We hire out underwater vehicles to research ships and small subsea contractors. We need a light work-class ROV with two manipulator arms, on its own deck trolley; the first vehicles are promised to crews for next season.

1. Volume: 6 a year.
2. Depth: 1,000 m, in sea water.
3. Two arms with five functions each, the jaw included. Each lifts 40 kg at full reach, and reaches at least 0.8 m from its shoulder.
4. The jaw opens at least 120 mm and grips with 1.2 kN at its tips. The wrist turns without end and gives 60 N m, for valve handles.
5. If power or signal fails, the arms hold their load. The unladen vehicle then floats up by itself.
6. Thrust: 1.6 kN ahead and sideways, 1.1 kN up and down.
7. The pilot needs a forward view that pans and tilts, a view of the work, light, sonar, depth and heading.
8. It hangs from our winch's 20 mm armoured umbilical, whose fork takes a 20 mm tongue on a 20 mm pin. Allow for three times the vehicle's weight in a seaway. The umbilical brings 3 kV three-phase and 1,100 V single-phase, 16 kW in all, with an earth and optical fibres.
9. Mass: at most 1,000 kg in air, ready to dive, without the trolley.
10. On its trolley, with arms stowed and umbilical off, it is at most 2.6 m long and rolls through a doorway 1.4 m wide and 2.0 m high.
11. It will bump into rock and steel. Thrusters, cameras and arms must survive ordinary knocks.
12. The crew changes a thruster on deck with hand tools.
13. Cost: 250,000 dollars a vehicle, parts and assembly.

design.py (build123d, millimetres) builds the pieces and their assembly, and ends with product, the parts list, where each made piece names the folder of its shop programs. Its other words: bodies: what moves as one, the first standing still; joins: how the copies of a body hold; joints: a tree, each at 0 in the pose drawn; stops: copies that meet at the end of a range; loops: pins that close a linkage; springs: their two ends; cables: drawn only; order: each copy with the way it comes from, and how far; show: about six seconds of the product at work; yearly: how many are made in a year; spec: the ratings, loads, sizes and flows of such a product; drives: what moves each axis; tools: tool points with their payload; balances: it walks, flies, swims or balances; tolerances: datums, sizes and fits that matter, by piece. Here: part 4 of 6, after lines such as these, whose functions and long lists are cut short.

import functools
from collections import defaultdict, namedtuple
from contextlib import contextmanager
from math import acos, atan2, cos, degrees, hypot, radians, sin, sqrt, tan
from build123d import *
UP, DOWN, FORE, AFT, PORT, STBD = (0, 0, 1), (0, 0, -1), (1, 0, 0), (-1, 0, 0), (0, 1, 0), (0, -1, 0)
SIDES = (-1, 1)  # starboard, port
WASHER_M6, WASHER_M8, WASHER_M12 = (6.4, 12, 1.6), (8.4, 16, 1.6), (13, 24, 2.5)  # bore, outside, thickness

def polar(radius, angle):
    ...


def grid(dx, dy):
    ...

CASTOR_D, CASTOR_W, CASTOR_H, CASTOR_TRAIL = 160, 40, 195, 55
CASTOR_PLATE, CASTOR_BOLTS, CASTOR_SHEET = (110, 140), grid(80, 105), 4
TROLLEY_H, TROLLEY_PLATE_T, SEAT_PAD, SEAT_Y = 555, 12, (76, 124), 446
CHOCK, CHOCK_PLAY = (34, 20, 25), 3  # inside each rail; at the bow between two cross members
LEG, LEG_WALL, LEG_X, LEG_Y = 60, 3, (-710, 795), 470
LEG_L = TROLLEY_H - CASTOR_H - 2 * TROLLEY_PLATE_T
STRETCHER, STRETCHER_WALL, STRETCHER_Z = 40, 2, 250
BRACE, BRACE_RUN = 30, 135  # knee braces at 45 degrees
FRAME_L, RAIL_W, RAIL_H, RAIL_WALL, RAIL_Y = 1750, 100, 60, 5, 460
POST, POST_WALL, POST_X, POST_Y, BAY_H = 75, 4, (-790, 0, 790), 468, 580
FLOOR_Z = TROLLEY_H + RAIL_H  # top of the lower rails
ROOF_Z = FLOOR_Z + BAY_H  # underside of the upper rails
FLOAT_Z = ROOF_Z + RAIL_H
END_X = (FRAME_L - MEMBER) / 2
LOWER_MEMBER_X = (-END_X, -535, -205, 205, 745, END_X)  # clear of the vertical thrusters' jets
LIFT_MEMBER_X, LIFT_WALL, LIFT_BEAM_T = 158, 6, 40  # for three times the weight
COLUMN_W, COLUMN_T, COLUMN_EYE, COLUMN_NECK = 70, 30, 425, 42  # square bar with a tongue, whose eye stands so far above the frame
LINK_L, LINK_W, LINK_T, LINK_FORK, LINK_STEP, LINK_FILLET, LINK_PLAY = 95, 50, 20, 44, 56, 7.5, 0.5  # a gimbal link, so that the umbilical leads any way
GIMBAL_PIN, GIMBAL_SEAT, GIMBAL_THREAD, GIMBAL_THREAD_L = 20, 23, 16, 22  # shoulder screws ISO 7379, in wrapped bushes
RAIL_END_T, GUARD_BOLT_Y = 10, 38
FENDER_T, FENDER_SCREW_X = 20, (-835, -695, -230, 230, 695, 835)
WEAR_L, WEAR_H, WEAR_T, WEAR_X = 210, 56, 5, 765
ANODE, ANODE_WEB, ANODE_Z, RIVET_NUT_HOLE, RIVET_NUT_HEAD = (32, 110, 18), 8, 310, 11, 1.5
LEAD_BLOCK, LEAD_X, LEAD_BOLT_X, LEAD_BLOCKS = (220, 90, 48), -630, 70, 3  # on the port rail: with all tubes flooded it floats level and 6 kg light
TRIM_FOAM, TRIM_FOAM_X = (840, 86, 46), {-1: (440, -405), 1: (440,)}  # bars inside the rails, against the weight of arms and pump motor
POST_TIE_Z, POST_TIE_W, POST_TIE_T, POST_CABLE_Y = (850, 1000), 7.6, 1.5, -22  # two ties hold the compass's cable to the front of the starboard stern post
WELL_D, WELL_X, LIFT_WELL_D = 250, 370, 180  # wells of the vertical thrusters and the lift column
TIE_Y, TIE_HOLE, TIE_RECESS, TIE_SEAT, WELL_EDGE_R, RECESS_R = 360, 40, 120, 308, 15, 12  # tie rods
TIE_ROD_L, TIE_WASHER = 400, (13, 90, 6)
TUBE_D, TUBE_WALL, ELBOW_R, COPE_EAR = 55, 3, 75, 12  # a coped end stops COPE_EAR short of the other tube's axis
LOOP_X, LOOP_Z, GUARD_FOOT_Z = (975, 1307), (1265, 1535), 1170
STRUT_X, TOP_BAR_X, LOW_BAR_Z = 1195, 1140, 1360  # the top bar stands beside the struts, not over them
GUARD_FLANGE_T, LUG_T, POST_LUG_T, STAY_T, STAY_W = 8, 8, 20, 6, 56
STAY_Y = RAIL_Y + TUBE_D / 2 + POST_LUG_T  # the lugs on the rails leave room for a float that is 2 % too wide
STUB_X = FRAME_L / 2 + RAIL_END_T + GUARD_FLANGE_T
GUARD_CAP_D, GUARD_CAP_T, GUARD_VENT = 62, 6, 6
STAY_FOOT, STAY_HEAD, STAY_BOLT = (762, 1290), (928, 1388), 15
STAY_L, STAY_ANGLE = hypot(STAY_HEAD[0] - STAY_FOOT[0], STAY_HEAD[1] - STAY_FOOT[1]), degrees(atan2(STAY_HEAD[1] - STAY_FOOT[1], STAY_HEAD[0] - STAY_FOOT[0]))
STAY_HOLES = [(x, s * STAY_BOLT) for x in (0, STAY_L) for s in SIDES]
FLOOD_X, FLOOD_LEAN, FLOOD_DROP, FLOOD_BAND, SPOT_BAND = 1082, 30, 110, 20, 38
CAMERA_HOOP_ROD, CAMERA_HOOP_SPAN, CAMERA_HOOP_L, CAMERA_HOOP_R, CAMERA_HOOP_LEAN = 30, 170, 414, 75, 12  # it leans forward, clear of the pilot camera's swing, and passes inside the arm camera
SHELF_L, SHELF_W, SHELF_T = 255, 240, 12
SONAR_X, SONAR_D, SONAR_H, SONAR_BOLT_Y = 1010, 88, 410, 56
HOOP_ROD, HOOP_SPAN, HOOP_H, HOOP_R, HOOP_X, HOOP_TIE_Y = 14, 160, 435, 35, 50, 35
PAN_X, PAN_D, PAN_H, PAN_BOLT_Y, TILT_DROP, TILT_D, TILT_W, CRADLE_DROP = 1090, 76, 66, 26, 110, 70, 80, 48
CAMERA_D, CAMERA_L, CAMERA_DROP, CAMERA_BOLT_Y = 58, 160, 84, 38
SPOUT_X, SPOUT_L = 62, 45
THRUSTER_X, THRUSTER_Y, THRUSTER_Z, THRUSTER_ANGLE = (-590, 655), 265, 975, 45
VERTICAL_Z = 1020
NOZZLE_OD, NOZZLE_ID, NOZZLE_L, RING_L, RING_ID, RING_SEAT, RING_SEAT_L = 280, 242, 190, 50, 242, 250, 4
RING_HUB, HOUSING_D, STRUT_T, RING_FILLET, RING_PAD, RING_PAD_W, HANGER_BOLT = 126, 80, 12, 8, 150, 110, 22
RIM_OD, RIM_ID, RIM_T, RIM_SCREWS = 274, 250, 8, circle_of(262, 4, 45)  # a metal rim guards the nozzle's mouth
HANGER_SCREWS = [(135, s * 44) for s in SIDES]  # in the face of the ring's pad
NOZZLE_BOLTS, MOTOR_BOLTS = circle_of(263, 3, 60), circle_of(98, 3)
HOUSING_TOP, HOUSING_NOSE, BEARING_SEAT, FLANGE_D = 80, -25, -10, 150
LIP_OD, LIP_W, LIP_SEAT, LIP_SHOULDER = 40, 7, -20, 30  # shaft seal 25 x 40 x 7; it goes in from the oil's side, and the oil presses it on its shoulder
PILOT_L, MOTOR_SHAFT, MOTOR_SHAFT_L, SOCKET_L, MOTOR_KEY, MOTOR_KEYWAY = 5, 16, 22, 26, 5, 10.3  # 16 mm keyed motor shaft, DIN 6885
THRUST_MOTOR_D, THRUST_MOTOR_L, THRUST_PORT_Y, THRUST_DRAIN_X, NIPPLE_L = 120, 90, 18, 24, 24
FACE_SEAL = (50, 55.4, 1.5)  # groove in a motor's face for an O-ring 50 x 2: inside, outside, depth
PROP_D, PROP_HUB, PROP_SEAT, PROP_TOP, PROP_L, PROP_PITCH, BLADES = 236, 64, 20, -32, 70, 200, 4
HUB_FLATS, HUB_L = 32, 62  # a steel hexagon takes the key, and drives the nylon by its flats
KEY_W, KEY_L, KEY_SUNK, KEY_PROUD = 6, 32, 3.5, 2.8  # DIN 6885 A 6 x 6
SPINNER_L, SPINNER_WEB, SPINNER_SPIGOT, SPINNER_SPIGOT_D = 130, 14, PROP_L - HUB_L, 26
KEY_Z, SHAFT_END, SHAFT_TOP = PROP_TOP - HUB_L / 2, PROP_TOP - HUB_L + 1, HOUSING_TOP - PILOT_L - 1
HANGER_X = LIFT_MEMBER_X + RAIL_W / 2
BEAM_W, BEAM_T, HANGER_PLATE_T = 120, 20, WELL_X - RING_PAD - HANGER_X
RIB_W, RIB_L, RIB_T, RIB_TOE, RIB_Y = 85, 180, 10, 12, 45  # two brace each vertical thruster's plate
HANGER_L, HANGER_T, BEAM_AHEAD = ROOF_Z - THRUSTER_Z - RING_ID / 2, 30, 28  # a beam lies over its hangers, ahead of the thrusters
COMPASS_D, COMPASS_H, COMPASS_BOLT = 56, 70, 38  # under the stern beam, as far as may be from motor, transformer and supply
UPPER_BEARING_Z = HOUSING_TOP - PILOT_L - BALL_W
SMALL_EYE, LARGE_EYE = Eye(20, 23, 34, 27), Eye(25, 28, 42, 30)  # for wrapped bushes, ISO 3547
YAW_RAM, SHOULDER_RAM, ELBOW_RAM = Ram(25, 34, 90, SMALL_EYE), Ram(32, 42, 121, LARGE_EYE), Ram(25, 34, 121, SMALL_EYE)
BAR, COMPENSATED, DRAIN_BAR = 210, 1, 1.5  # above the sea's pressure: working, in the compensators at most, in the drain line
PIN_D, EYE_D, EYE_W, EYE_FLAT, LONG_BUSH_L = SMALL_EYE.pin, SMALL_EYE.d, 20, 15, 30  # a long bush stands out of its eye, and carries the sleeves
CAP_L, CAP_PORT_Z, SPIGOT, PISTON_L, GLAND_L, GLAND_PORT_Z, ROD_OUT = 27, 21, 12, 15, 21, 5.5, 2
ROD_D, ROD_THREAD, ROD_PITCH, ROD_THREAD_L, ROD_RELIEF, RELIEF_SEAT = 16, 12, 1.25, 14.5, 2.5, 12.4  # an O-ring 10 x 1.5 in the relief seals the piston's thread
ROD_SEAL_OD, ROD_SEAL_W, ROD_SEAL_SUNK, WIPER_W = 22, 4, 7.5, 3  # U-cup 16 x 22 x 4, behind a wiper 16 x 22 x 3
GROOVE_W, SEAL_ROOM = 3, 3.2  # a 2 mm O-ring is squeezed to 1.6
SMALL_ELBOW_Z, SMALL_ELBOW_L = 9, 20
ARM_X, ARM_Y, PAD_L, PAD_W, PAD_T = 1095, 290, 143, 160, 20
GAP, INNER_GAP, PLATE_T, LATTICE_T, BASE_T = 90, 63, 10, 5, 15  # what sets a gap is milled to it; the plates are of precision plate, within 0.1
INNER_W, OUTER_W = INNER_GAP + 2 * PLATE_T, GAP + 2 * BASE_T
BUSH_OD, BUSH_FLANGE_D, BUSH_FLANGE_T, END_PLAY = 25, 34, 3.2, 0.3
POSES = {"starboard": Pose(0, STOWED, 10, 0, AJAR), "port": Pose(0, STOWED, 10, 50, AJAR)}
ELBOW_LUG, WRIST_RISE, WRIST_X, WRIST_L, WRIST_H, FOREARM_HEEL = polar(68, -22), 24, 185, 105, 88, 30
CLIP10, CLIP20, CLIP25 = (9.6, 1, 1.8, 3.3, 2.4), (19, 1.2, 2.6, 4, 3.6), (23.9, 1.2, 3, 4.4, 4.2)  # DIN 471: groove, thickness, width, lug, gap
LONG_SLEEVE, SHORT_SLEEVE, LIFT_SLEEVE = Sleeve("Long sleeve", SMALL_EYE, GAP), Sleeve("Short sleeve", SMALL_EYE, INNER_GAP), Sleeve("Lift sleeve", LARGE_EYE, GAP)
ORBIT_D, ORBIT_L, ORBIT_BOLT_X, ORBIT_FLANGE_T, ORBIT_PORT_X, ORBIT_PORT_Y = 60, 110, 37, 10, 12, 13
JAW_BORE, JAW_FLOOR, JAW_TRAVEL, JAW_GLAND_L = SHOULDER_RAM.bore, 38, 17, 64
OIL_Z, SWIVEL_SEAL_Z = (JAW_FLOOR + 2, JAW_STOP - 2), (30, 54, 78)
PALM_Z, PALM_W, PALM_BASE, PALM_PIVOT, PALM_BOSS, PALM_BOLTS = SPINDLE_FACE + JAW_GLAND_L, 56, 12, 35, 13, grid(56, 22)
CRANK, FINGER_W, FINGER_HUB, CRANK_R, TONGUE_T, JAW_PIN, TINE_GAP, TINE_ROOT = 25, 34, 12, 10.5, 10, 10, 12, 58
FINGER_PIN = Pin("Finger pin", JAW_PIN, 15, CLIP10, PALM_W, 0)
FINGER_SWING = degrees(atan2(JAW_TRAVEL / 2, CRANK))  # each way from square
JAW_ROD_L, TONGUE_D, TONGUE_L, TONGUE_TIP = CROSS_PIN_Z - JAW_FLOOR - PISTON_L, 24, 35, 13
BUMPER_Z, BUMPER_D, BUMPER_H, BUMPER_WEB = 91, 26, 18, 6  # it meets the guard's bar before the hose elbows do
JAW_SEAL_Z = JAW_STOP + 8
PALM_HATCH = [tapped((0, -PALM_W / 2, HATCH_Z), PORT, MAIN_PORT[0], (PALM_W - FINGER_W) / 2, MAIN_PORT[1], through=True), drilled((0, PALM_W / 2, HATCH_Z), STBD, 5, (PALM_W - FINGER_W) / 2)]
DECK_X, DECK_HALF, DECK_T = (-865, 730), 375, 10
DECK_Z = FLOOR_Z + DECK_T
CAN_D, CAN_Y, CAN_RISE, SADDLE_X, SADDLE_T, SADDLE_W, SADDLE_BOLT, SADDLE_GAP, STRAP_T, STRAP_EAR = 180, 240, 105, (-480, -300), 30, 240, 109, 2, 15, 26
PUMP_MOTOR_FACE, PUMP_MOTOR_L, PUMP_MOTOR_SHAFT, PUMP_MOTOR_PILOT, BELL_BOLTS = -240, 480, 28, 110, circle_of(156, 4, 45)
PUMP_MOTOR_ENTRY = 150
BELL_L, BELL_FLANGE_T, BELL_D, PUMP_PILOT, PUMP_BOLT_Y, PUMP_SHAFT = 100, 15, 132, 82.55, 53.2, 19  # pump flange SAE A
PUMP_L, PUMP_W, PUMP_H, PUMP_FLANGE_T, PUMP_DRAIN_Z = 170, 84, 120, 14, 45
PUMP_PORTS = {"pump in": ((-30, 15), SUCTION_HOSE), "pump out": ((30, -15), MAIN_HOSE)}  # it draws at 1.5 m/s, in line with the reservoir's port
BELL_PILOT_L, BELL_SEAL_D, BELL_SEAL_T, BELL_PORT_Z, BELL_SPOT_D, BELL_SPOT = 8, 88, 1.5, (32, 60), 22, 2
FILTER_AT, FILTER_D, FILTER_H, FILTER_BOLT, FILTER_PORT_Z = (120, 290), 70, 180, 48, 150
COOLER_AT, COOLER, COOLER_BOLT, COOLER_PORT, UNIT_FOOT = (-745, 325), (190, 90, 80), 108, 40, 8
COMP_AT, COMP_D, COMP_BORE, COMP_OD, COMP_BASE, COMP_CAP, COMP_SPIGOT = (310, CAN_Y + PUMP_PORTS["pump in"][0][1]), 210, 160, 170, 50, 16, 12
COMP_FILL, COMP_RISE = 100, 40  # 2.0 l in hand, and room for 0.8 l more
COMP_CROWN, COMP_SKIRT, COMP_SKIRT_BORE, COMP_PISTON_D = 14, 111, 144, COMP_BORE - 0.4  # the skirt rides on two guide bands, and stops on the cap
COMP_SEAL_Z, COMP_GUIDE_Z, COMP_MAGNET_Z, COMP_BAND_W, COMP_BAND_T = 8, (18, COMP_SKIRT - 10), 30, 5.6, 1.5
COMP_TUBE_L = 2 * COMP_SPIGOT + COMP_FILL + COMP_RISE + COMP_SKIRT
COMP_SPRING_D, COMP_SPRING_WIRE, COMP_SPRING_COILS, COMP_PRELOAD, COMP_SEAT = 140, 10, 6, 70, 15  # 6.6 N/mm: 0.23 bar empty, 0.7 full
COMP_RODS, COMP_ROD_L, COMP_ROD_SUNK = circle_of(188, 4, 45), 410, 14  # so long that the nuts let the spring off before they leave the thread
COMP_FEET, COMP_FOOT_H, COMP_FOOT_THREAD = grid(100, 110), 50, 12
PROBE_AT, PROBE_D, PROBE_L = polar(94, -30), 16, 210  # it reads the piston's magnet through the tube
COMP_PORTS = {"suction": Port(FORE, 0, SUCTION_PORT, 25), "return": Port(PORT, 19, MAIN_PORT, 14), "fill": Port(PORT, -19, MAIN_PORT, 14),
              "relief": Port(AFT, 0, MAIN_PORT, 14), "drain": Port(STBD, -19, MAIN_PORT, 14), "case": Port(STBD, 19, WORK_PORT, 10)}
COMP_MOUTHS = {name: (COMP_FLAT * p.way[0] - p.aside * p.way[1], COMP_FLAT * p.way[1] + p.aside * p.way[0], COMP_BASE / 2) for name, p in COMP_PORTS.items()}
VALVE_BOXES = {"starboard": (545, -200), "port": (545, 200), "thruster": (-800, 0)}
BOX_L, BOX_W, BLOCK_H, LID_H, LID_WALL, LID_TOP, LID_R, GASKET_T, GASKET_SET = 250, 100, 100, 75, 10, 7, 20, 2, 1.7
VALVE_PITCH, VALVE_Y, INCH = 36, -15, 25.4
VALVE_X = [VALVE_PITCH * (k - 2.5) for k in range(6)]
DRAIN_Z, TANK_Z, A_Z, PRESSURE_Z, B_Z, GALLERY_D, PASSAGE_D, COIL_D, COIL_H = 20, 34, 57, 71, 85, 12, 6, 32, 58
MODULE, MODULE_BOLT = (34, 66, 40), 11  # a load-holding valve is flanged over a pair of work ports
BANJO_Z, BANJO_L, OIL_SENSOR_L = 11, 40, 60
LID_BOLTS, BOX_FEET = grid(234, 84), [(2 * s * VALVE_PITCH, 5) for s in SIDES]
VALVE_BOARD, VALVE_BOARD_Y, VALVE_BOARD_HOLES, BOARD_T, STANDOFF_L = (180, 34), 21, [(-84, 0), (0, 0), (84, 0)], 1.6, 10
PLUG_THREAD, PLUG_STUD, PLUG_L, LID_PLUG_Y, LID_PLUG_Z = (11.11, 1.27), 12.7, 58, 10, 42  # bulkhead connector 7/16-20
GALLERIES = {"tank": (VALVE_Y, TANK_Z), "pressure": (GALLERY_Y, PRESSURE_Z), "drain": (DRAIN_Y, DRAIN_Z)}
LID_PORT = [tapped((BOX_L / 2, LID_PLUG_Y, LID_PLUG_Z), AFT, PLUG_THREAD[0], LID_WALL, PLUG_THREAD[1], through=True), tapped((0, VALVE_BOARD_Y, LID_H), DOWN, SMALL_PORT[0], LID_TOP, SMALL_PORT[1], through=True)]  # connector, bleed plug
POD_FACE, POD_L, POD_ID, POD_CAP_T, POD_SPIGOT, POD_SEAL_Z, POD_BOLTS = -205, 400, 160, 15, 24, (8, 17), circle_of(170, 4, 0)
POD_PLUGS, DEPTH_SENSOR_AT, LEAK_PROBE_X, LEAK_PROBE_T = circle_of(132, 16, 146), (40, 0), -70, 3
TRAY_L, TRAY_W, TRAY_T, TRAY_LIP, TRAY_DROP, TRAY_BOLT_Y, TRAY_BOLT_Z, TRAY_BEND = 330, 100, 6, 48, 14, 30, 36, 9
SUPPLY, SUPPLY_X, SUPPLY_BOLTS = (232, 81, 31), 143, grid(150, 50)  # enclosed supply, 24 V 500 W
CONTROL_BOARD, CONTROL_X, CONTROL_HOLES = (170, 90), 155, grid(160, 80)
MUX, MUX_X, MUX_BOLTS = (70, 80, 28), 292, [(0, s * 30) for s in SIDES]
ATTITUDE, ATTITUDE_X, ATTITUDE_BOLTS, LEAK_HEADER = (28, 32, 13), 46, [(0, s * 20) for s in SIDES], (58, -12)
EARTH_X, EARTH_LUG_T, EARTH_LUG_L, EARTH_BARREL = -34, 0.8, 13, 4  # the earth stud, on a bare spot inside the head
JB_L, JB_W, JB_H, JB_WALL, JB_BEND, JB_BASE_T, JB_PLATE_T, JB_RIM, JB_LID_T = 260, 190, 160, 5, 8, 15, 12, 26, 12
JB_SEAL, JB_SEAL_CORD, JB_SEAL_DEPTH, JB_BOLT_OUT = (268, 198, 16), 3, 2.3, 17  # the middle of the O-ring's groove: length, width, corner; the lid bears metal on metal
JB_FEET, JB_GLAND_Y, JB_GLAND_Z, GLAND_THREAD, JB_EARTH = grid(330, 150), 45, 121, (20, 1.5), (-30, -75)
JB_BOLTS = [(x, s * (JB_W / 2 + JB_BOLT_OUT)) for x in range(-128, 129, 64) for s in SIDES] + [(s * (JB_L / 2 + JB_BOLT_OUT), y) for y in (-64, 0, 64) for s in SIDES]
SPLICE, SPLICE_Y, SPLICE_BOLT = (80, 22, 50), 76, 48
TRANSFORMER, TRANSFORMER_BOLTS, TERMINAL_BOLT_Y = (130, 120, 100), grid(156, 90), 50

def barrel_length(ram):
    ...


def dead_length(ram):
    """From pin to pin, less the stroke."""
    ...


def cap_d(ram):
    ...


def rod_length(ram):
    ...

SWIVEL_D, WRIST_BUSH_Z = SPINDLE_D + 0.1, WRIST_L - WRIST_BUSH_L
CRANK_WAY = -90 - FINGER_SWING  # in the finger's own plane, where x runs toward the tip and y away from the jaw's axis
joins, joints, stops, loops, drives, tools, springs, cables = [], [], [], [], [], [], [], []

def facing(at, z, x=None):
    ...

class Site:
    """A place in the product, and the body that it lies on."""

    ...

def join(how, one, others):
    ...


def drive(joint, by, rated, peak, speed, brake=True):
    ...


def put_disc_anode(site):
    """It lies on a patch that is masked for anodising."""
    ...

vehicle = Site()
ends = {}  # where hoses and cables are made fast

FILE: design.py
def build_trolley():
    legs, foot_z = {}, CASTOR_H + TROLLEY_PLATE_T
    for x in LEG_X:
        for s in SIDES:
            foot = vehicle.put("Castor foot", Pos(x, s * LEG_Y, CASTOR_H))
            legs[x, s] = vehicle.put("Trolley leg", Pos(x, s * LEG_Y, foot_z))
            pad = vehicle.put("Seat pad", Pos(x, s * SEAT_Y, foot_z + LEG_L))
            join("weld", legs[x, s], [foot, pad])  # MAG fillets
            join("weld", pad, vehicle.put("Seat chock", Pos(x, s * (RAIL_Y - RAIL_W / 2 - CHOCK_PLAY - CHOCK[1] / 2), TROLLEY_H)))
    spans = [("Long stretcher", (LEG_X[0], s), (LEG_X[1], s)) for s in SIDES] + [("Short stretcher", (x, -1), (x, 1)) for x in LEG_X]
    for piece, first, second in spans:
        a, b = (Vector(x, s * LEG_Y, STRETCHER_Z) for x, s in (first, second))
        along = (b - a).normalized()
        stretcher = vehicle.put(piece, facing((a + b) / 2, UP, along))
        join("weld", stretcher, [legs[first], legs[second]])
        for leg, middle, away in ((first, a, along), (second, b, -along)):
            corner = middle + away * LEG / 2 + Vector(0, 0, STRETCHER / 2)
            brace = vehicle.put("Knee brace", facing(corner + (away + UP) * BRACE_RUN / 2, Vector(UP).cross(away), away - UP), way=tuple((away + UP).normalized()))
            join("weld", brace, [legs[leg], stretcher])
    for k, (x, s) in enumerate(legs, 1):
        top = vehicle(Pos(x, s * LEG_Y, CASTOR_H))
        fork = top(body=f"castor {k}")
        wheel = fork(facing((CASTOR_TRAIL, 0, CASTOR_D / 2 - CASTOR_H), PORT), f"castor wheel {k}")
        top.put("Castor plate", way=(0, s, 0), travel=150)
        fork.put("Castor fork", way=None)
        wheel.put("Castor wheel", way=None)
        top.screw(10, 16, [(u, v, -CASTOR_SHEET) for u, v in CASTOR_BOLTS], DOWN)
        fork.joint(f"castor swivel {k}", top)
        wheel.joint(f"castor roll {k}", fork)


def thruster_place(s, t):
    """Of the horizontal thruster at the stern or bow (s), to starboard or port (t)."""
    axis = Vector(*polar(1, -s * t * THRUSTER_ANGLE), 0)
    return facing(Vector(THRUSTER_X[s > 0], t * THRUSTER_Y, THRUSTER_Z) - axis * RING_L / 2, axis, UP)


def build_frame():
    """One weldment, TIG all round; trim foam, fenders, anodes and trim lead are fitted afterwards."""
    low, high, rails, posts = FLOOR_Z - RAIL_H / 2, ROOF_Z + RAIL_H / 2, defaultdict(list), {}
    outward = {-1: Rot(0, 0, 0), 1: Rot(0, 0, 180)}
    with vehicle.group("frame", travel=100):
        for s in SIDES:
            lower = vehicle.put("Ballast rail" if s > 0 else "Rail", Pos(0, s * RAIL_Y, low) * outward[s])
            posts[s] = vehicle.put("Post", *[Pos(x, s * POST_Y, FLOOR_Z) * outward[s] for x in POST_X])
            upper = vehicle.put("Rail", Pos(0, s * RAIL_Y, high) * outward[s])
            for z, rail in ((low, lower), (high, upper)):
                rails[z].append(rail)
                join("weld", rail, [*posts[s], vehicle.put("Rail end", facing((FRAME_L / 2, s * RAIL_Y, z), FORE, PORT), way=FORE)])
            join("weld", upper, vehicle.put("Rail lug", facing((STAY_FOOT[0], s * (STAY_Y - LUG_T / 2) + LUG_T / 2, STAY_FOOT[1]), STBD, FORE)))
        across = lambda piece, xs, z: {x: vehicle.put(piece, Pos(x, 0, z)) for x in xs}
        floor, roof, lift = across("Cross member", LOWER_MEMBER_X, low), across("Cross member", (-END_X, END_X), high), across("Lift member", (-LIFT_MEMBER_X, LIFT_MEMBER_X), high)
        beams = [vehicle.put("Thruster beam", Pos(x + BEAM_AHEAD, 0, ROOF_Z)) for x in THRUSTER_X]
        for z, members in ((low, [*floor.values()]), (high, [*roof.values(), *lift.values(), *beams])):
            for rail in rails[z]:
                join("weld", rail, members)
        for s, beam in zip(SIDES, beams):
            join("weld", beam, [vehicle.put("Thruster hanger", thruster_place(s, t) * Pos(0, 0, RING_L), way=DOWN) for t in SIDES])
        join("weld", vehicle.put("Lift beam", Pos(0, 0, FLOAT_Z)), [*lift.values(), vehicle.put("Lift column", Pos(0, 0, FLOAT_Z))])
        for s in SIDES:
            hanger = vehicle.put("Hanger plate", facing((s * HANGER_X, 0, VERTICAL_Z), (s, 0, 0), (0, s, 0)), way=UP, travel=300)
            ribs = vehicle.put("Hanger rib", *[facing((s * HANGER_X, t * RIB_Y + s * RIB_T / 2, ROOF_Z), (0, -s, 0), (-s, 0, 0)) for t in SIDES], way=DOWN)
            join("weld", lift[s * LIFT_MEMBER_X], [hanger, *ribs])
            join("weld", hanger, ribs)
            join("weld", vehicle.put("Arm pad", Pos(ARM_X, s * ARM_Y, FLOOR_Z), way=FORE, travel=200), [floor[x] for x in LOWER_MEMBER_X[-2:]])
        join("weld", vehicle.put("Deck", Pos(0, 0, FLOOR_Z), way=AFT, travel=FRAME_L), [floor[x] for x in LOWER_MEMBER_X[:-1]])
        shelf = vehicle.put("Bow shelf", Pos(0, 0, FLOAT_Z - SHELF_T), way=FORE)
        hoops = vehicle.put("Sonar hoop", *[Pos(SONAR_X + s * HOOP_X, 0, FLOAT_Z) for s in SIDES])
        join("weld", shelf, [roof[END_X], *hoops])
        for s in SIDES:
            join("weld", vehicle.put("Hoop tie", facing((SONAR_X, s * HOOP_TIE_Y, FLOAT_Z + HOOP_H), FORE)), hoops)
    for k, rail in enumerate(rails[low] * 2, 1):
        join("rests", rail, f"Seat pad-{k}")
    for s in SIDES:
        for z in (low, high):
            for x in TRIM_FOAM_X[s]:  # on a bead of polyurethane sealant; the rail floods over them
                join("glue", rails[z][s > 0], vehicle.put("Trim foam", Pos(x, s * RAIL_Y, z - RAIL_H / 2 + RAIL_WALL), way=AFT, travel=FRAME_L))
            side = vehicle(facing((0, s * (RAIL_Y + RAIL_W / 2), z), (0, s, 0), (-s, 0, 0)))
            side.put("Fender")
            bare = FENDER_SCREW_X if z == high else FENDER_SCREW_X[2:-2]
            side.screw(5, 25, [(x, 0, FENDER_T) for x in bare], UP, "Countersunk screw")
            if z == low:
                side.put("Wear plate", Pos(WEAR_X, 0, FENDER_T), Rot(0, 0, 180) * Pos(WEAR_X, 0, FENDER_T))
                side.screw(5, 30, [(x, 0, FENDER_T + WEAR_T) for x in FENDER_SCREW_X if x not in bare], UP, "Countersunk screw")
        face = vehicle(facing((0, s * (POST_Y + POST / 2), FLOOR_Z + ANODE_Z), (0, s, 0), (-s, 0, 0)))
        for post, x in zip(posts[s], POST_X):
            join("crimp", post, face.put("Rivet nut", Pos(-s * x, 0, 0), travel=20))
        face.put("Anode", *[Pos(x, 0, 0) for x in POST_X])  # each on a patch that is masked for anodising
        face.screw(8, 25, [(x, 0, ANODE_WEB) for x in POST_X], UP)
    join("tie", posts[-1][0], vehicle.put("Cable tie", *[Pos(POST_X[0], -POST_Y, z) for z in POST_TIE_Z], way="tied"))
    stack, bolts, top = vehicle(Pos(LEAD_X, RAIL_Y, FLOOR_Z)), [s * LEAD_BOLT_X for s in SIDES], LEAD_BLOCKS * LEAD_BLOCK[2]
    join("crimp", rails[low][1], stack.put("Rivet nut", *[Pos(x, 0, 0) for x in bolts], travel=20))
    for k in range(LEAD_BLOCKS):
        stack.put("Trim lead", Pos(0, 0, k * LEAD_BLOCK[2]), way=[(0, 0, 5), (0, 120, 0)])
    stack.put("Washer M8", *[Pos(x, 0, top) for x in bolts], travel=10)
    stack.screw(8, 160, [(x, 0, top + WASHER_M8[2]) for x in bolts], UP)


def build_power_unit():
    unit = vehicle(facing((PUMP_MOTOR_FACE, -CAN_Y, DECK_Z + CAN_RISE), FORE, UP))
    shaft, pump = unit(body="pump shaft"), unit(Pos(0, 0, BELL_L))
    with vehicle.group("power unit", [(0, 0, CAN_RISE), (-1100, 0, 0)]):
        motor = unit.put("Pump motor")
        rotor = shaft.put("Pump motor shaft", way=None)
        shaft.put("Coupling")
        with unit.group("bell housing", travel=120):
            unit.put("Bell housing")
            unit.put("O-ring 107x2", Pos(0, 0, -BELL_PILOT_L / 2), way=DOWN, travel=20)
            unit.put("O-ring 83x2", Pos(0, 0, BELL_L - BELL_SEAL_T / 2), travel=10)
        unit.screw(10, 35, [(x, y, BELL_FLANGE_T) for x, y in BELL_BOLTS], UP)
        pump.put("Pump")
        shaft.put("Pump shaft", way=None)
        pump.screw(10, 30, [(0, s * PUMP_BOLT_Y, PUMP_FLANGE_T) for s in SIDES], UP)
        ports = [unit(facing((BELL_D / 2 - BELL_SPOT, 0, z), FORE, PORT)) for z in BELL_PORT_Z]
        for port in ports:
            port.put("Work fitting", travel=20)
    shaft.joint("pump", unit)
    drive("pump", [motor, rotor], 49, 100, 17400, False)  # 15 kW at 2,900 rpm; the pump's limiter asks 41 N m at most
    ends.update({name: pump.end((*at, PUMP_L + NIPPLE_L), UP) for name, (at, _) in PUMP_PORTS.items()})
    ends["bell out"], ends["bell in"] = (port.end((0, 0, NIPPLE_L), UP) for port in ports)
    ends["pump case"] = pump.end((PUMP_H / 2 + NIPPLE_L, 0, PUMP_DRAIN_Z), FORE)
    ends["pump motor"] = unit.end((0, 1 - CAN_D / 2 - NIPPLE_L, -PUMP_MOTOR_ENTRY), STBD)


def build_pod():
    head = vehicle(facing((POD_FACE, CAN_Y, DECK_Z + CAN_RISE), FORE, UP))
    tail, tray = head(Pos(0, 0, -POD_L) * Rot(180, 0, 0)), head(facing((-TRAY_DROP, 0, -POD_SPIGOT), FORE, DOWN))
    board = tray(Pos(CONTROL_X, 0, TRAY_T + STANDOFF_L))
    with vehicle.group("electronics housing", [(0, 0, CAN_RISE), (-900, 0, 0)]):
        head.put("Pod head")
        head.put("O-ring 155x3", *[Pos(0, 0, -z) for z in POD_SEAL_Z], way=DOWN, travel=30)
        head.put("Connector", *[Pos(x, y, POD_CAP_T) for x, y in POD_PLUGS[1:]], travel=20)
        head.put("Hybrid connector", Pos(*POD_PLUGS[0], POD_CAP_T), travel=20)
        head.put("Depth sensor", Pos(*DEPTH_SENSOR_AT, POD_CAP_T), travel=20)
        probe = head(facing((LEAK_PROBE_X, 0, -POD_SPIGOT), DOWN, FORE))
        probe.put("Leak probe")
        probe.screw(4, 10, [(0, 0, LEAK_PROBE_T)], UP)
        earth = head(facing((EARTH_X, 0, -POD_SPIGOT), DOWN, PORT))
        earth.put("Earth lug")
        earth.screw(4, 10, [(0, 0, EARTH_LUG_T)], UP)
        tray.put("Pod tray", way=FORE)
        tray.screw(5, 16, [(TRAY_T, s * TRAY_BOLT_Y, TRAY_BOLT_Z) for s in SIDES], FORE)
        tray.put("Power supply", Pos(SUPPLY_X, 0, 0) * Rot(180, 0, 0), way=DOWN)
        tray.screw(4, 10, [(SUPPLY_X + x, y, TRAY_T) for x, y in SUPPLY_BOLTS], UP)
        tray.put("Multiplexer", Pos(MUX_X, 0, TRAY_T))
        tray.screw(4, 10, [(MUX_X + x, y, 0) for x, y in MUX_BOLTS], DOWN)
        tray.put("Attitude sensor", Pos(ATTITUDE_X, 0, TRAY_T))
        tray.screw(3, 6, [(ATTITUDE_X + x, y, TRAY_T + 2) for x, y in ATTITUDE_BOLTS], UP)
        board.put("Standoff", *[Pos(x, y, -STANDOFF_L) for x, y in CONTROL_HOLES], travel=20)
        board.put("Control board")
        board.screw(3, 6, [(x, y, BOARD_T) for x, y in CONTROL_HOLES], UP)
        head.put("Pod tube", Pos(0, 0, -POD_L), way=DOWN, travel=POD_L)
        head.screw(5, 25, [(x, y, POD_CAP_T) for x, y in POD_BOLTS], UP)
        with tail.group("housing cap", travel=60):
            tail.put("Pod cap")
            tail.put("Vent valve", Pos(*DEPTH_SENSOR_AT, POD_CAP_T), travel=20)  # after a leak at depth, it lets the pressure out on the way up
            put_disc_anode(tail(Pos(0, 0, POD_CAP_T)))
            tail.put("O-ring 155x3", *[Pos(0, 0, -z) for z in POD_SEAL_Z], way=DOWN, travel=30)
        tail.screw(5, 25, [(x, y, POD_CAP_T) for x, y in POD_BOLTS], UP)
    ends["pod"] = [head.end((x, y, POD_CAP_T + PLUG_L), UP) for x, y in POD_PLUGS]
    ends["earth"], ends["leak probe"] = earth.end((EARTH_LUG_L, 0, EARTH_BARREL / 2), (1, 0, 0.2)), probe.end((0, 6, LEAK_PROBE_T), UP)
    return head, tray, board


def build_junction_box():
    box = vehicle(Pos(0, 0, DECK_Z))
    wall, top = box(Pos(0, 0, JB_BASE_T)), box(Pos(0, 0, JB_BASE_T + JB_H + JB_PLATE_T))
    earth = wall(Pos(*JB_EARTH, 0))
    with box.group("junction box", [(0, 0, 5), (-1100, 0, 0)]):
        base = box.put("Junction base")
        halves = [wall.put("Junction wall", Rot(0, 0, turn)) for turn in (0, 180)]
        rim = wall.put("Junction rim", Pos(0, 0, JB_H))
        for half in halves:
            join("weld", half, [base, rim])  # TIG, oil-tight
        join("weld", *halves)
        earth.put("Earth lug")
        earth.screw(4, 8, [(0, 0, EARTH_LUG_T)], UP)
        wall.put("Splice box", Pos(0, SPLICE_Y, 0), travel=200)
        wall.screw(4, 10, [(s * SPLICE_BOLT, SPLICE_Y, 3) for s in SIDES], UP)
        wall.put("Transformer", travel=200)
        wall.screw(4, 10, [(x, y, 3) for x, y in TRANSFORMER_BOLTS], UP)
        wall.put("Terminal rail", Pos(0, 0, TRANSFORMER[2]))
        wall.screw(4, 10, [(s * TERMINAL_BOLT_Y, 0, TRANSFORMER[2] + 3) for s in SIDES], UP)
        for t, s in grid(2, 2):
            entry = wall(facing((t * JB_L / 2, s * JB_GLAND_Y, JB_GLAND_Z), (t, 0, 0)))
            entry.put({(1, 1): "Bulkhead fitting", (-1, 1): "Small cable gland"}.get((t, s), "Cable gland"), travel=20)
            entry.put("Gland nut", Pos(0, 0, -JB_WALL) * Rot(180, 0, 0), way=DOWN, travel=10)
        top.put("Lid seal", Pos(0, 0, -JB_SEAL_DEPTH / 2), travel=10)
        top.put("Junction lid")
        top.screw(6, 25, [(x, y, JB_LID_T) for x, y in JB_BOLTS], UP)
        top.put("Work plug", Pos(0, 0, JB_LID_T), travel=20)  # last, once oil without bubbles runs out here
    box.screw(8, 25, [(x, y, JB_BASE_T) for x, y in JB_FEET], UP)  # their seats are masked for anodising, which bonds the box to the frame and its anodes
    ends["junction earth"] = earth.end((EARTH_LUG_L, 0, EARTH_BARREL / 2), (1, 0, 0.2))
    return wall


BANJO_WAYS = {"tank": STBD, "pressure": (0, *polar(1, 150)), "drain": (0, *polar(1, 50))}


def build_valve_box(name, modules, blind):
    """An arm's box has a spare valve, and only the wrist's motor drains into it. Banjos and hose loops link the two arms' boxes."""
    block, arm = vehicle(Pos(*VALVE_BOXES[name], DECK_Z) * Rot(0, 0, 90)), name in POSES
    lid, board = block(Pos(0, 0, BLOCK_H + GASKET_SET)), block(Pos(0, VALVE_BOARD_Y, BLOCK_H + STANDOFF_L))
    fitting, ends[name, "work"], ends[name, "drains"] = "Arm fitting" if arm else "Work fitting", [], []
    with vehicle.group(f"{name} valve box", [(0, 0, 20), (700 if arm else -200, 0, 0)]):
        block.put("Valve block")
        block.put("Arm valve" if arm else "Thruster valve", *[Pos(x, VALVE_Y, BLOCK_H) for x in VALVE_X], travel=BLOCK_H)
        block.put("Small plug", *[facing((x, BOX_W / 2, PRESSURE_Z), PORT) for x in VALVE_X], way=PORT, travel=20)
        for x, module in zip(VALVE_X, modules):
            face, drained = block(facing((x, -BOX_W / 2, 0), STBD, FORE)), not arm or module == "Wrist relief valve"
            face.put(fitting if drained else "Work plug", Pos(0, DRAIN_Z), travel=20)
            if module:
                face.put(module, Pos(0, PRESSURE_Z))
                face.screw(6, 50, [(s * MODULE_BOLT, PRESSURE_Z, MODULE[2]) for s in SIDES], UP)
            else:
                face.put("Work plug" if arm and x == VALVE_X[-1] else fitting, Pos(0, A_Z), Pos(0, B_Z), travel=80)
            ends[name, "work"] += [face.end((0, z, NIPPLE_L + (MODULE[2] if module else 0)), UP) for z in (A_Z, B_Z)]
            ends[name, "drains"] += [face.end((0, DRAIN_Z, NIPPLE_L), UP)] * drained
        for s in SIDES:
            linked = arm and s * VALVE_BOXES[name][1] < 0
            for line, (y, z) in GALLERIES.items():
                mouth, size = block(facing((s * BOX_L / 2, y, z), (s, 0, 0), BANJO_WAYS[line])), "Return" if line == "tank" else "Main"
                mouth.put(blind.get((s, line), f"{size} banjo" if linked else f"{size} fitting"), travel=40)
                ends[name, line, s] = mouth.end((BANJO_L, 0, BANJO_Z), FORE) if linked else mouth.end((0, 0, OIL_SENSOR_L if (s, line) in blind else NIPPLE_L), UP)
        board.put("Standoff", *[Pos(x, y, -STANDOFF_L) for x, y in VALVE_BOARD_HOLES], travel=20)
        board.put("Valve board")
        board.screw(3, 6, [(x, y, BOARD_T) for x, y in VALVE_BOARD_HOLES], UP)
        block.put("Valve gasket", Pos(0, 0, BLOCK_H))
        lid.put("Valve lid")
        lid.put("Connector", facing(LID_PORT[0].at, FORE), way=FORE, travel=20)
        lid.put("Small plug", Pos(LID_PORT[1].at), travel=20)
        lid.screw(6, 90, [(x, y, LID_H) for x, y in LID_BOLTS], UP)
    block.screw(8, 25, [(x, y, -DECK_T) for x, y in BOX_FEET], DOWN)
    ends[name, "plug"] = lid.end((BOX_L / 2 + PLUG_L, LID_PLUG_Y, LID_PLUG_Z), FORE)
    return block, lid, board

def build_compensator(s):
    """The starboard one is the pump's reservoir and takes the drain lines; the port one keeps the junction box above the sea's pressure.
    Each is closed on the bench by its own rods, pumped up through its coupling, and bled at the piston and at the lids that it serves."""
    base, number = vehicle(Pos(COMP_AT[0], s * COMP_AT[1], DECK_Z + COMP_FOOT_H) * Rot(0, 0, 90 - 90 * s)), SIDES.index(s) + 1
    level, top = COMP_BASE + COMP_SPIGOT + COMP_FILL, COMP_BASE + COMP_TUBE_L
    piston = base(Pos(0, 0, level), f"compensator piston {number}")
    lines = {"suction": "Suction plug", "return": "Main plug", "drain": "Main plug"} if s > 0 else {"suction": "Suction fitting", "return": "Return fitting", "drain": "Main fitting"}
    with vehicle.group(f"compensator {number}", [(0, 0, 5), (0, s * 400, 0)]):
        foot = base.put("Compensator base")
        base.put("O-ring 155x3", Pos(0, 0, COMP_BASE + COMP_SPIGOT / 2), travel=20)
        for line, piece in (lines | {"fill": "Fill coupling", "relief": "Relief valve", "case": "Work fitting"}).items():
            mouth = base(facing(COMP_MOUTHS[line], COMP_PORTS[line].way, UP))
            mouth.put(piece, travel=20)
            ends["compensator", s, line] = mouth.end((0, 0, NIPPLE_L), UP)
        base.put("Hexagon foot", *[facing((x, y, 0), DOWN) for x, y in COMP_FEET], way=DOWN, travel=20)
        base.put("Level sensor", Pos(*PROBE_AT, COMP_BASE), travel=20)
        base.put("Compensator rod", *[Pos(x, y, COMP_BASE - COMP_ROD_SUNK + COMP_ROD_L) for x, y in COMP_RODS], travel=20)
        base.put("Compensator tube", Pos(0, 0, COMP_BASE), travel=COMP_ROD_L)
        with piston.group(piston.body):
            disc = piston.put("Compensator piston")
            piston.put("O-ring 155x3", Pos(0, 0, COMP_SEAL_Z), way=DOWN, travel=20)
            piston.put("Guide band", *[Pos(0, 0, z) for z in COMP_GUIDE_Z], way="opened")
            piston.put("Magnet band", Pos(0, 0, COMP_MAGNET_Z), way="opened")
            piston.put("Small plug", Pos(0, 0, COMP_CROWN))
        spring = base.put("Compensator spring", Pos(0, 0, level + COMP_CROWN), travel=300)
        cap = base.put("Compensator cap", Pos(0, 0, top), travel=150)
        base.put("Washer M8", *[Pos(x, y, top + COMP_CAP) for x, y in COMP_RODS])
        base.put("Lock nut M8", *[Pos(x, y, top + COMP_CAP + WASHER_M8[2]) for x, y in COMP_RODS])
    base.screw(8, 20, [(x, y, -COMP_FOOT_H - DECK_T) for x, y in COMP_FEET], DOWN)
    piston.joint(piston.body, base, "slide", range=[-COMP_FILL, COMP_RISE], holds_by="load")
    stops.extend({"joint": piston.body, "at": at, "between": [disc, other]} for at, other in ((-COMP_FILL, foot), (COMP_RISE, cap)))
    springs.append({"copy": spring, "from": [piston.body, piston.at(z=COMP_CROWN)], "to": ["frame", base.at(z=top - COMP_SPIGOT + COMP_SEAT)]})
    ends["level", s] = base.end((*PROBE_AT, COMP_BASE + PROBE_L), UP)


def build_deck_equipment():
    cradles = {s: [vehicle(facing((x - SADDLE_T / 2, s * CAN_Y, DECK_Z + CAN_RISE), FORE, PORT)) for x in SADDLE_X] for s in SIDES}
    junction = build_junction_box()
    for s in SIDES:
        for cradle in cradles[s]:
            cradle.put("Saddle", way=(s, 0, 0), travel=400)
    build_power_unit()
    pod = build_pod()
    for s in SIDES:
        for cradle in cradles[s]:
            cradle.put("Saddle cap", way=PORT)
            cradle.screw(8, 140, [(t * SADDLE_BOLT, STRAP_EAR, SADDLE_T / 2) for t in SIDES], PORT)
    cartridge = vehicle(Pos(*FILTER_AT, DECK_Z) * Rot(0, 0, 90))
    cartridge.put("Filter", way=FORE, travel=650)
    cartridge.screw(8, 16, [(0, s * FILTER_BOLT, UNIT_FOOT) for s in SIDES], UP)
    ends["filter in"], ends["filter out"] = (cartridge.end((s * (FILTER_D / 2 + NIPPLE_L), 0, FILTER_PORT_Z), (s, 0, 0)) for s in SIDES)
    for s in SIDES:
        build_compensator(s)
    modules = ["Counterbalance valve", "Counterbalance valve", "Wrist relief valve", None, "Counterbalance valve", None]  # elbow, jaw, wrist, shoulder (its valve is on the arm), yaw, spare
    boxes = [build_valve_box("starboard", modules, {(-1, "drain"): "Main plug"}), build_valve_box("port", modules, {})]
    boxes += [build_valve_box("thruster", [None] * len(VALVE_X), {(-1, "tank"): "Main plug", (1, "pressure"): "Oil sensor"})]
    cooler, compass = vehicle(Pos(*COOLER_AT, DECK_Z)), vehicle(facing((THRUSTER_X[0] + BEAM_AHEAD, 0, ROOF_Z), DOWN, FORE))
    cooler.put("Oil cooler", way=AFT, travel=300)
    cooler.screw(8, 16, [(s * COOLER_BOLT, 0, UNIT_FOOT) for s in SIDES], UP, brought=[(0, 0, 130), (-400, 0, 0)])
    ends["cooler out"], ends["cooler in"] = (cooler.end((s * COOLER_PORT, 0, COOLER[2] + NIPPLE_L), UP) for s in SIDES)
    compass.put("Compass")
    compass.screw(6, 20, [(0, s * COMPASS_BOLT, UNIT_FOOT) for s in SIDES], UP)
    ends["compass"] = compass.end((-COMPASS_D / 2 - 25, 0, COMPASS_H / 2), AFT)
    return junction, pod, boxes


def put_ball_bearing(shaft, housing, journal, z, way):
    join("press", journal, shaft.put("Bearing inner ring", Pos(0, 0, z), way=way))  # k5 between shoulders; the seats are drawn at their nominal size
    housing.put("Bearing outer ring", Pos(0, 0, z), way=None)


def build_thruster(name, place, hand, way):
    ring = vehicle(place)
    shaft, face = ring(body=name), Pos(0, 0, HOUSING_TOP)
    with ring.group(name, way, 700):
        ring.put("Strut ring")
        join("press", ring.put("Bearing housing"), ring.put("Shaft seal", Pos(0, 0, LIP_SEAT)))
        with ring.group(f"{name} shaft", travel=200):
            journal = shaft.put("Propeller shaft")
            put_ball_bearing(shaft, ring, journal, BEARING_SEAT, DOWN)
            ring.put("Bearing spacer")
            put_ball_bearing(shaft, ring, journal, UPPER_BEARING_Z, UP)
        ring.put("O-ring 50x2", Pos(0, 0, HOUSING_TOP + FACE_SEAL[2] / 2), travel=10)
        motor = ring.put("Thruster motor", face)
        rotor = shaft.put("Thruster motor shaft", face, way=None)
        ring.screw(8, 130, [(x, y, HOUSING_TOP + THRUST_MOTOR_L - 9) for x, y in MOTOR_BOLTS], UP)
        shaft.put("Key", facing((PROP_SEAT / 2 - KEY_SUNK, 0, KEY_Z), FORE, UP), way=FORE, travel=10)
        shaft.put("Propeller hub", Pos(0, 0, PROP_TOP - HUB_L), way=DOWN)
        shaft.put(f"{hand} propeller", Pos(0, 0, PROP_TOP - PROP_L / 2), way=DOWN)
        shaft.put("Spinner", Pos(0, 0, PROP_TOP - PROP_L), way=DOWN)
        shaft.screw(8, 35, [(0, 0, PROP_TOP - PROP_L - SPINNER_WEB)], DOWN)  # with thread lock; the key takes the torque, either way
        ring.put("Nozzle", way=DOWN, travel=260)
        ring.screw(6, 65, [(x, y, RING_L) for x, y in NOZZLE_BOLTS], UP)
        rim = ring(facing((0, 0, -NOZZLE_L), DOWN, FORE))
        rim.put("Nozzle rim")
        rim.screw(4, 20, [(x, y, RIM_T) for x, y in RIM_SCREWS], UP, "Countersunk screw")
    shaft.joint(name, ring)
    drive(name, [motor, rotor], 14, 15.4, 9000, False)  # 5 cm3 at 190 and 210 bar; at 1,500 rpm the propeller takes 13.6 N m and gives 660 N
    ends[name] = [ring.end((x, y, HOUSING_TOP + THRUST_MOTOR_L + NIPPLE_L), UP) for x, y in ((0, -THRUST_PORT_Y), (0, THRUST_PORT_Y), (THRUST_DRAIN_X, 0))]
    return ring


def build_thrusters():
    """Each comes off its hanger with two screws; a bow thruster then swings aside on its hoses, off the valve box under it."""
    for s, end in zip(SIDES, ("stern", "bow")):
        ring = build_thruster(f"{end} vertical thruster", facing((s * WELL_X, 0, VERTICAL_Z + RING_L / 2), DOWN, (-s, 0, 0)), "Right" if s > 0 else "Left", DOWN)
        ring.screw(10, 30, [(RING_PAD + HANGER_PLATE_T, t * HANGER_BOLT, RING_L / 2) for t in SIDES], FORE, brought=[(40, 0, 0), (0, 600, 0)])
        for t, side in zip(SIDES, POSES):
            ring = build_thruster(f"{side} {end} thruster", thruster_place(s, t), "Right" if t > 0 else "Left", DOWN if s > 0 else (0, -t * sqrt(0.5), -sqrt(0.5)))  # out by the side, or by the stern
            between_arms = [(0, 0, 170), (-210, 0, 0), (0, -t * 450, 450)]
            ring.screw(10, 50, [(x, y, RING_L + HANGER_T) for x, y in HANGER_SCREWS], UP, brought=between_arms * (s > 0))


def build_float():
    rods = [(x, s * TIE_Y) for x in THRUSTER_X for s in SIDES]
    vehicle.put("Tie rod", *[Pos(x, y, ROOF_Z + TIE_ROD_L) for x, y in rods], travel=40)
    with vehicle.group("float", travel=520):
        vehicle.put("Float skin", Pos(0, 0, FLOAT_Z))
        vehicle.put("Float core", Pos(0, 0, FLOAT_Z), way="poured")
    vehicle.put("Tie washer", *[Pos(x, y, FLOAT_Z + TIE_SEAT) for x, y in rods])
    vehicle.put("Lock nut M12", *[Pos(x, y, FLOAT_Z + TIE_SEAT + TIE_WASHER[2]) for x, y in rods])


def put_gimbal_screw(site):
    site.put("Shoulder screw", facing((0, 0, -LINK_W / 2), DOWN), way=DOWN, travel=LINK_W + GIMBAL_THREAD_L)
    site.put(f"Lock nut M{GIMBAL_THREAD}", Pos(0, 0, LINK_W / 2), travel=30)


def build_lift_point():
    """It lies on the float until the winch takes up the umbilical."""
    eye = vehicle(Pos(0, 0, FLOAT_Z + COLUMN_EYE))
    link = eye(body="lift link")
    grip = link(Pos(LINK_L, 0, 0), "umbilical")
    join("press", "Lift column-1", eye.put("Long eye bush", facing((0, -COLUMN_T / 2, 0), PORT), way=PORT, travel=40))
    with link.group("lift link"):
        join("press", link.put("Lift link"), link.put("Eye bush", Pos(LINK_L, 0, -LINK_T / 2), travel=30))
        grip.put("Umbilical termination", way=FORE)
        put_gimbal_screw(grip)
    put_gimbal_screw(link(facing((0, 0, 0), PORT)))
    link.joint("lift link", eye, axis=STBD, range=[0, 150], holds_by="load")
    grip.joint("umbilical", link, range=[-96, 100], holds_by="load", after={"lift link": 90})
    ends["spout"] = grip.end((SPOUT_X, -SPOUT_L, 0), STBD)


def build_guard_loop(s):
    """Butt welds at the elbows, fillets at the coped ends."""
    loop, (rear, front), (low, high) = vehicle(Pos(0, s * RAIL_Y, 0)), LOOP_X, LOOP_Z
    post = loop.put("Guard post", facing((rear, 0, GUARD_FOOT_Z), FORE, UP))
    cap = loop.put("Guard cap", Pos(rear, 0, GUARD_FOOT_Z - GUARD_CAP_T), way=DOWN)
    stub = loop.put("Guard stub", facing((rear, 0, ROOF_Z + RAIL_H / 2), UP, AFT), way=AFT)
    flange = loop.put("Guard flange", facing((STUB_X, 0, ROOF_Z + RAIL_H / 2), AFT, PORT), way=AFT)
    lug = vehicle.put("Post lug", facing((STAY_HEAD[0], s * (STAY_Y - POST_LUG_T / 2) + POST_LUG_T / 2, STAY_HEAD[1]), STBD, FORE), way=AFT)
    sill = loop.put("Guard sill", facing((rear, 0, low), UP, FORE), way=FORE)
    strut = loop.put("Guard strut", facing((STRUT_X, 0, low), FORE, UP))
    top = loop.put("Guard top", Pos(rear + ELBOW_R, 0, high))
    nose = loop.put("Guard nose", facing((front, 0, low + ELBOW_R), FORE, UP), way=FORE)
    for x, z, start, tubes in ((rear + ELBOW_R, high - ELBOW_R, AFT, [post, top]), (front - ELBOW_R, high - ELBOW_R, UP, [top, nose]), (front - ELBOW_R, low + ELBOW_R, FORE, [nose, sill])):
        join("weld", loop.put("Guard elbow", facing((x, 0, z), PORT, start), way=(0, s, 0)), tubes)
    join("weld", post, [cap, stub, lug, sill])
    join("weld", strut, [sill, top])
    join("weld", stub, flange)
    return top, strut


def put_lamp(piece, tube, place, band_z, way):
    lamp = vehicle(place)
    name = lamp.put(piece, way=way, travel=40)
    for band in lamp.put("Band clamp", *[Pos(0, 0, s * band_z) for s in SIDES], way="opened"):
        join("clamp", band, [name, tube])
    return lamp


def build_bow():
    sonar, pan = vehicle(Pos(SONAR_X, 0, FLOAT_Z)), vehicle(Pos(PAN_X, 0, FLOAT_Z - SHELF_T))
    sonar.put("Sonar", way=FORE, travel=200)
    sonar.screw(8, 20, [(0, s * SONAR_BOLT_Y, 8) for s in SIDES], UP)
    head = pan(Pos(0, 0, -TILT_DROP), "camera head")
    cradle = head(body="camera")
    with pan.group("pilot camera", DOWN):
        unit = [pan.put("Pan base"), head.put("Pan head", way=None), cradle.put("Tilt cradle", way=None)]
        camera = cradle.put("Pilot camera", way=DOWN)
        cradle.screw(6, 20, [(0, s * CAMERA_BOLT_Y, -CRADLE_DROP - 10) for s in SIDES], DOWN)
    pan.screw(8, 25, [(0, s * PAN_BOLT_Y, SHELF_T) for s in SIDES], UP)
    head.joint("camera pan", pan, range=[-60, 60])
    cradle.joint("camera tilt", head, axis=STBD, range=[-60, 30])
    drive("camera pan", unit[:2], 10, 14, 30)
    drive("camera tilt", unit[1:], 10, 14, 30)
    with vehicle.group("guard", FORE, 500):
        near = build_guard_loop(-1)
        bars = [vehicle.put("Guard bar", facing((x, -RAIL_Y, z), cope, PORT), way=PORT) for x, z, cope in ((TOP_BAR_X, LOOP_Z[1], FORE), (STRUT_X, LOW_BAR_Z, UP))]
        lean = radians(CAMERA_HOOP_LEAN)
        join("weld", bars[1], vehicle.put("Camera hoop", facing((STRUT_X, 0, LOW_BAR_Z), (sin(lean), 0, -cos(lean)), (cos(lean), 0, sin(lean))), way=DOWN))
        with vehicle.group("port guard loop", PORT):
            far = build_guard_loop(1)
        for bar, *tubes in zip(bars, near, far):
            join("weld", bar, tubes)
    for s, (top, strut) in zip(SIDES, (near, far)):
        vehicle.screw(8, 16, [(STUB_X, s * RAIL_Y + t * GUARD_BOLT_Y, ROOF_Z + RAIL_H / 2) for t in SIDES], FORE)
        stay = vehicle(facing((STAY_FOOT[0], s * STAY_Y, STAY_FOOT[1]), (0, s, 0), (cos(radians(STAY_ANGLE)), 0, sin(radians(STAY_ANGLE)))))
        stay.put("Guard stay")
        stay.screw(8, 14, [(x, y, STAY_T) for x, y in STAY_HOLES], UP)
        flood = put_lamp("Flood lamp", top, facing((FLOOD_X, s * RAIL_Y, LOOP_Z[1]), FORE, (0, -s * sin(radians(FLOOD_LEAN)), -cos(radians(FLOOD_LEAN)))), FLOOD_BAND, FORE)
        spot = put_lamp("Spot lamp", strut, facing((STRUT_X, s * RAIL_Y, LOW_BAR_Z), (0, 0, -s), FORE), SPOT_BAND, [(12, 0, 0), (0, 120, 0), (150, 0, 0)])
        ends["flood lamp", s], ends["spot lamp", s] = flood.end((FLOOD_DROP, 0, -75), DOWN), spot.end((TUBE_D / 2 + 24, 64, -44), DOWN)
    ends["sonar"], ends["pan"] = sonar.end((-SONAR_D / 2 - 25, 0, 40), AFT), pan.end((-PAN_D / 2 - 25, 0, -PAN_H / 2), AFT)
    ends["pilot camera"] = cradle.end((-CAMERA_L / 2 - 2, 0, -CAMERA_DROP), AFT)


def put_pin(site, pin, seat):
    """A headed pin and its circlip, along the site's z and centred on it; seat is the copy under its head."""
    shank = site.put(pin.name, Pos(0, 0, -pin.grip / 2), way=DOWN, travel=pin.grip + 10)
    join("press", seat, shank)
    join("snap", site.put(f"Circlip {pin.d}", Pos(0, 0, pin.grip / 2 + pin.play + END_PLAY), travel=10), shank)


def put_eye_bush(site, eye, sleeve):
    """An eye that lies in a narrow fork has no sleeves."""
    piece, length = ("Lift eye bush" if sleeve == LIFT_SLEEVE else "Long eye bush", LONG_BUSH_L) if sleeve else ("Eye bush", EYE_W)
    bush = site.put(piece, facing((0, -length / 2, 0), PORT), way=PORT, travel=30)
    join("press", eye, bush)
    if sleeve:
        join("press", bush, [site.put(sleeve.name, facing((0, s * EYE_W / 2, 0), (0, s, 0)), way=(0, s, 0), travel=10) for s in SIDES])


def put_rod_seals(face, gland):
    face.put("Rod seal", Pos(0, 0, -ROD_SEAL_SUNK), travel=20)
    join("press", gland, face.put("Rod wiper", Pos(0, 0, -WIPER_W), travel=10))


def put_piston(rod, ram):
    rod.put("O-ring 10x1.5", Pos(0, 0, PISTON_L - ROD_RELIEF / 2), way=DOWN, travel=20)
    piston = rod.put("Large piston" if ram == SHOULDER_RAM else "Small piston", way=DOWN, travel=20)
    rod.put(f"Piston seal {ram.bore}", Pos(0, 0, PISTON_L / 2), way=DOWN, travel=20)
    return piston


Linkage = namedtuple("Linkage", "ram foot head")
stroke_for = {}  # for each arm joint, how far its cylinder moves to turn it by so many degrees


def build_ram(name, ram, foot, head, sleeves, way, travel=200, splay=(0, 20)):
    """A cylinder from the pin at the site foot to the pin at the site head; its ports face the side that foot's z crossed with the rod gives."""
    reach = Vector(head.at()) - Vector(foot.at())
    size, out, length = "Large" if ram == SHOULDER_RAM else "Small", reach.length - dead_length(ram) - ram.stroke, barrel_length(ram)
    case = Site(facing(foot.at(), reach, Vector(foot.way(UP)).cross(reach)), f"{name} barrel")
    gland, rod = case(Pos(0, 0, CAP_L + length)), case(Pos(0, 0, CAP_L + SPIGOT + out), f"{name} rod")
    eye = rod(Pos(0, 0, PISTON_L + rod_length(ram) + ram.eye.length) * Rot(180, 0, 0))
    with foot.group(f"{name} cylinder", way, travel):
        cap = case.put(f"{size} cap")
        put_eye_bush(case, cap, sleeves[0])
        case.put(f"O-ring {ram.bore}x2", Pos(0, 0, CAP_L + GROOVE_W / 2), travel=20)
        barrel = case.put(f"{name.split()[-1].capitalize()} barrel", Pos(0, 0, CAP_L), travel=30)
        with rod.group(f"{name} piston", travel=length + 20):  # piston and eye are tightened against each other, with thread lock
            rod.put("Short rod" if ram == YAW_RAM else "Long rod", Pos(0, 0, PISTON_L))
            put_eye_bush(eye, eye.put("Lift eye" if ram.eye == LARGE_EYE else "Rod eye", way=DOWN, travel=20), sleeves[1])
            with gland.group(f"{name} gland", DOWN, length + 40):
                guide = gland.put(f"{size} gland")
                gland.put(f"O-ring {ram.bore}x2", Pos(0, 0, -GROOVE_W / 2), way=DOWN, travel=20)
                put_rod_seals(gland(Pos(0, 0, GLAND_L)), guide)
            piston = put_piston(rod, ram)
        ports = [case(facing((cap_d(ram) / 2, 0, z), FORE, DOWN) * Rot(0, 0, turn)) for z, turn in zip((CAP_PORT_Z, CAP_L + length + GLAND_PORT_Z), splay)]
        for port in ports:
            port.put("Small elbow", travel=10)
    ends[name] = [port.end((SMALL_ELBOW_L, 0, SMALL_ELBOW_Z), FORE) for port in ports]
    case.joint(f"{name} cylinder", foot, axis=PORT)
    rod.joint(f"{name} stroke", case, "slide", range=[-out, ram.stroke - out])
    stops.extend({"joint": f"{name} stroke", "at": at, "between": [piston, other]} for at, other in ((-out, cap), (ram.stroke - out, guide)))
    loops.append({"between": [rod.body, head.body], "at": head.at(), "axis": head.way(UP)})
    force = round(0.0785 * BAR * (ram.bore**2 - ROD_D**2 * (ram == YAW_RAM)), -2)  # shoulder and elbow lift on the full bore; yaw must pull as well
    drive(f"{name} stroke", [barrel, piston], force, force, 25)
    return Linkage(ram, foot, head)


def hinge_arm(name, link, on, axis, linkage):
    """The cylinder's stroke gives the range: yaw 110, shoulder 116 and elbow 126 degrees."""
    a, b = (Vector(site.at()) - Vector(link.at()) for site in (linkage.foot, linkage.head))
    spread = lambda length: degrees(acos((a.length**2 + b.length**2 - length**2) / (2 * a.length * b.length)))
    sense = 1 if a.cross(b).dot(Vector(link.way(axis))) > 0 else -1
    limits = [round(sense * (spread(dead_length(linkage.ram) + k * linkage.ram.stroke) - a.get_angle(b)), 2) for k in (1, 2)]
    link.joint(name, on, axis=axis, range=sorted(limits))
    stroke_for[name] = lambda turn: round(sqrt(a.length**2 + b.length**2 - 2 * a.length * b.length * cos(radians(a.get_angle(b) + sense * turn))) - (b - a).length, 1)


def across(link, node, y=0):
    """The site of a pin through a link, with z toward port."""
    return link(facing((node[0], y, node[1]), PORT, FORE))


def sideways(y):
    """The place of a link's side plate, whose port face lies at y."""
    return facing((0, y, 0), STBD, FORE)


def put_bushed_plate(link, piece, s, pivot):
    side = link.put(piece, sideways(s * (INNER_GAP + PLATE_T) / 2 + PLATE_T / 2), way=(0, s, 0))
    join("press", side, link.put("Pivot bush", facing((pivot, s * INNER_W / 2, 0), (0, s, 0)), way=(0, s, 0), travel=20))
    return side


def build_hand(side, wrist, pose):
    spindle = wrist(Rot(0, 0, pose.roll), f"{side} hand")
    rod, palm, face = spindle(Pos(0, 0, JAW_FLOOR + pose.jaw), f"{side} jaw rod"), spindle(Pos(0, 0, PALM_Z)), Rot(180, 0, 0)
    housing = wrist.put("Wrist housing")
    for z in SWIVEL_SEAL_Z:
        wrist.put("Swivel seal", Pos(0, 0, z), travel=90)
    join("press", housing, wrist.put("Wrist bush", Pos(0, 0, WRIST_BUSH_Z), travel=30))
    bumper = wrist(facing((WRIST_H / 2, 0, BUMPER_Z), FORE))
    bumper.put("Wrist bumper", travel=20)
    bumper.put("Washer M6", Pos(0, 0, BUMPER_WEB), travel=20)
    bumper.screw(6, 16, [(0, 0, BUMPER_WEB + WASHER_M6[2])], UP)
    shaft = spindle.put("Wrist spindle", travel=WRIST_L + 10)
    put_ball_bearing(spindle, wrist, shaft, PILOT_L, DOWN)
    spindle.put("Circlip 25", Pos(0, 0, PILOT_L - CLIP25[1]), way=DOWN, travel=10)
    wrist.put("O-ring 50x2", Pos(0, 0, -FACE_SEAL[2] / 2), way=DOWN, travel=10)
    motor = wrist.put("Wrist motor", face, way=DOWN)
    rotor = spindle.put("Wrist motor shaft", face, way=None)
    wrist.screw(6, 22, [(s * ORBIT_BOLT_X, 0, -ORBIT_FLANGE_T) for s in SIDES], DOWN)
    with rod.group(f"{side} jaw piston", travel=200):
        gland = spindle.put("Jaw gland")
        spindle.put("O-ring 29x2", Pos(0, 0, JAW_SEAL_Z), way=DOWN, travel=20)
        put_rod_seals(palm, gland)
        stem = rod.put("Jaw rod", Pos(0, 0, PISTON_L), travel=200)
        piston = put_piston(rod, SHOULDER_RAM)
    fork = palm.put("Palm")
    palm.screw(6, 85, [(x, y, PALM_BASE) for x, y in PALM_BOLTS], UP)
    opened = FINGER_SWING + degrees(atan2(pose.jaw - JAW_TRAVEL / 2, CRANK))
    for k, turn in enumerate((0, 180), 1):
        half = palm(Rot(0, 0, turn) * Pos(CRANK, 0, PALM_PIVOT))
        finger = half(facing((0, -FINGER_W / 2, 0), PORT, UP) * Rot(0, 0, opened), f"{side} finger {k}")
        finger.put("Finger", way=[(4, 0, 0), (0, 80, 0)])
        put_pin(half(facing((0, 0, 0), PORT)), FINGER_PIN, fork)
        finger.joint(finger.body, palm, range=[-opened, 2 * FINGER_SWING - opened])
        loops.append({"type": "slot", "between": [finger.body, rod.body], "at": rod.at(z=PISTON_L + JAW_ROD_L), "axis": rod.way(PORT), "along": finger.way((*polar(1, CRANK_WAY), 0))})
    join("press", stem, rod.put("Cross pin", facing((0, 0, PISTON_L + JAW_ROD_L), PORT), way=STBD, travel=50))
    palm.put("Main plug", facing(PALM_HATCH[0].at, STBD), way=STBD, travel=20)
    ports = [wrist(facing((WRIST_H / 2, 0, z), FORE, DOWN) * Rot(0, 0, turn)) for z, turn in zip(OIL_Z, (-15, 45))]
    for port in ports:
        port.put("Small elbow", travel=10)
    ends[f"{side} jaw"] = [port.end((SMALL_ELBOW_L, 0, SMALL_ELBOW_Z), FORE) for port in ports]
    ends[f"{side} wrist"] = [wrist(face).end((x, y, ORBIT_L + NIPPLE_L), UP) for x, y in ((ORBIT_PORT_X, -ORBIT_PORT_Y), (ORBIT_PORT_X, ORBIT_PORT_Y), (-ORBIT_PORT_X, 0))]
    spindle.joint(f"{side} wrist", wrist)
    rod.joint(f"{side} jaw", spindle, "slide", range=[-pose.jaw, JAW_TRAVEL - pose.jaw])
    stops.extend({"joint": f"{side} jaw", "at": at, "between": [piston, other]} for at, other in ((-pose.jaw, shaft), (JAW_TRAVEL - pose.jaw, gland)))
    drive(f"{side} wrist", [motor, rotor], 70, 76, 180)  # 40 cm3 at 130 and 140 bar, 30 rpm
    drive(f"{side} jaw", [shaft, piston], 12600, 12600, 10)  # it pulls to close: 1.6 kN at the tips
    tools.append({"on": fork, "at": palm.at(z=PALM_PIVOT + 70), "payload_kg": 40})


Arm = namedtuple("Arm", "base knuckle upper saddle forearm")
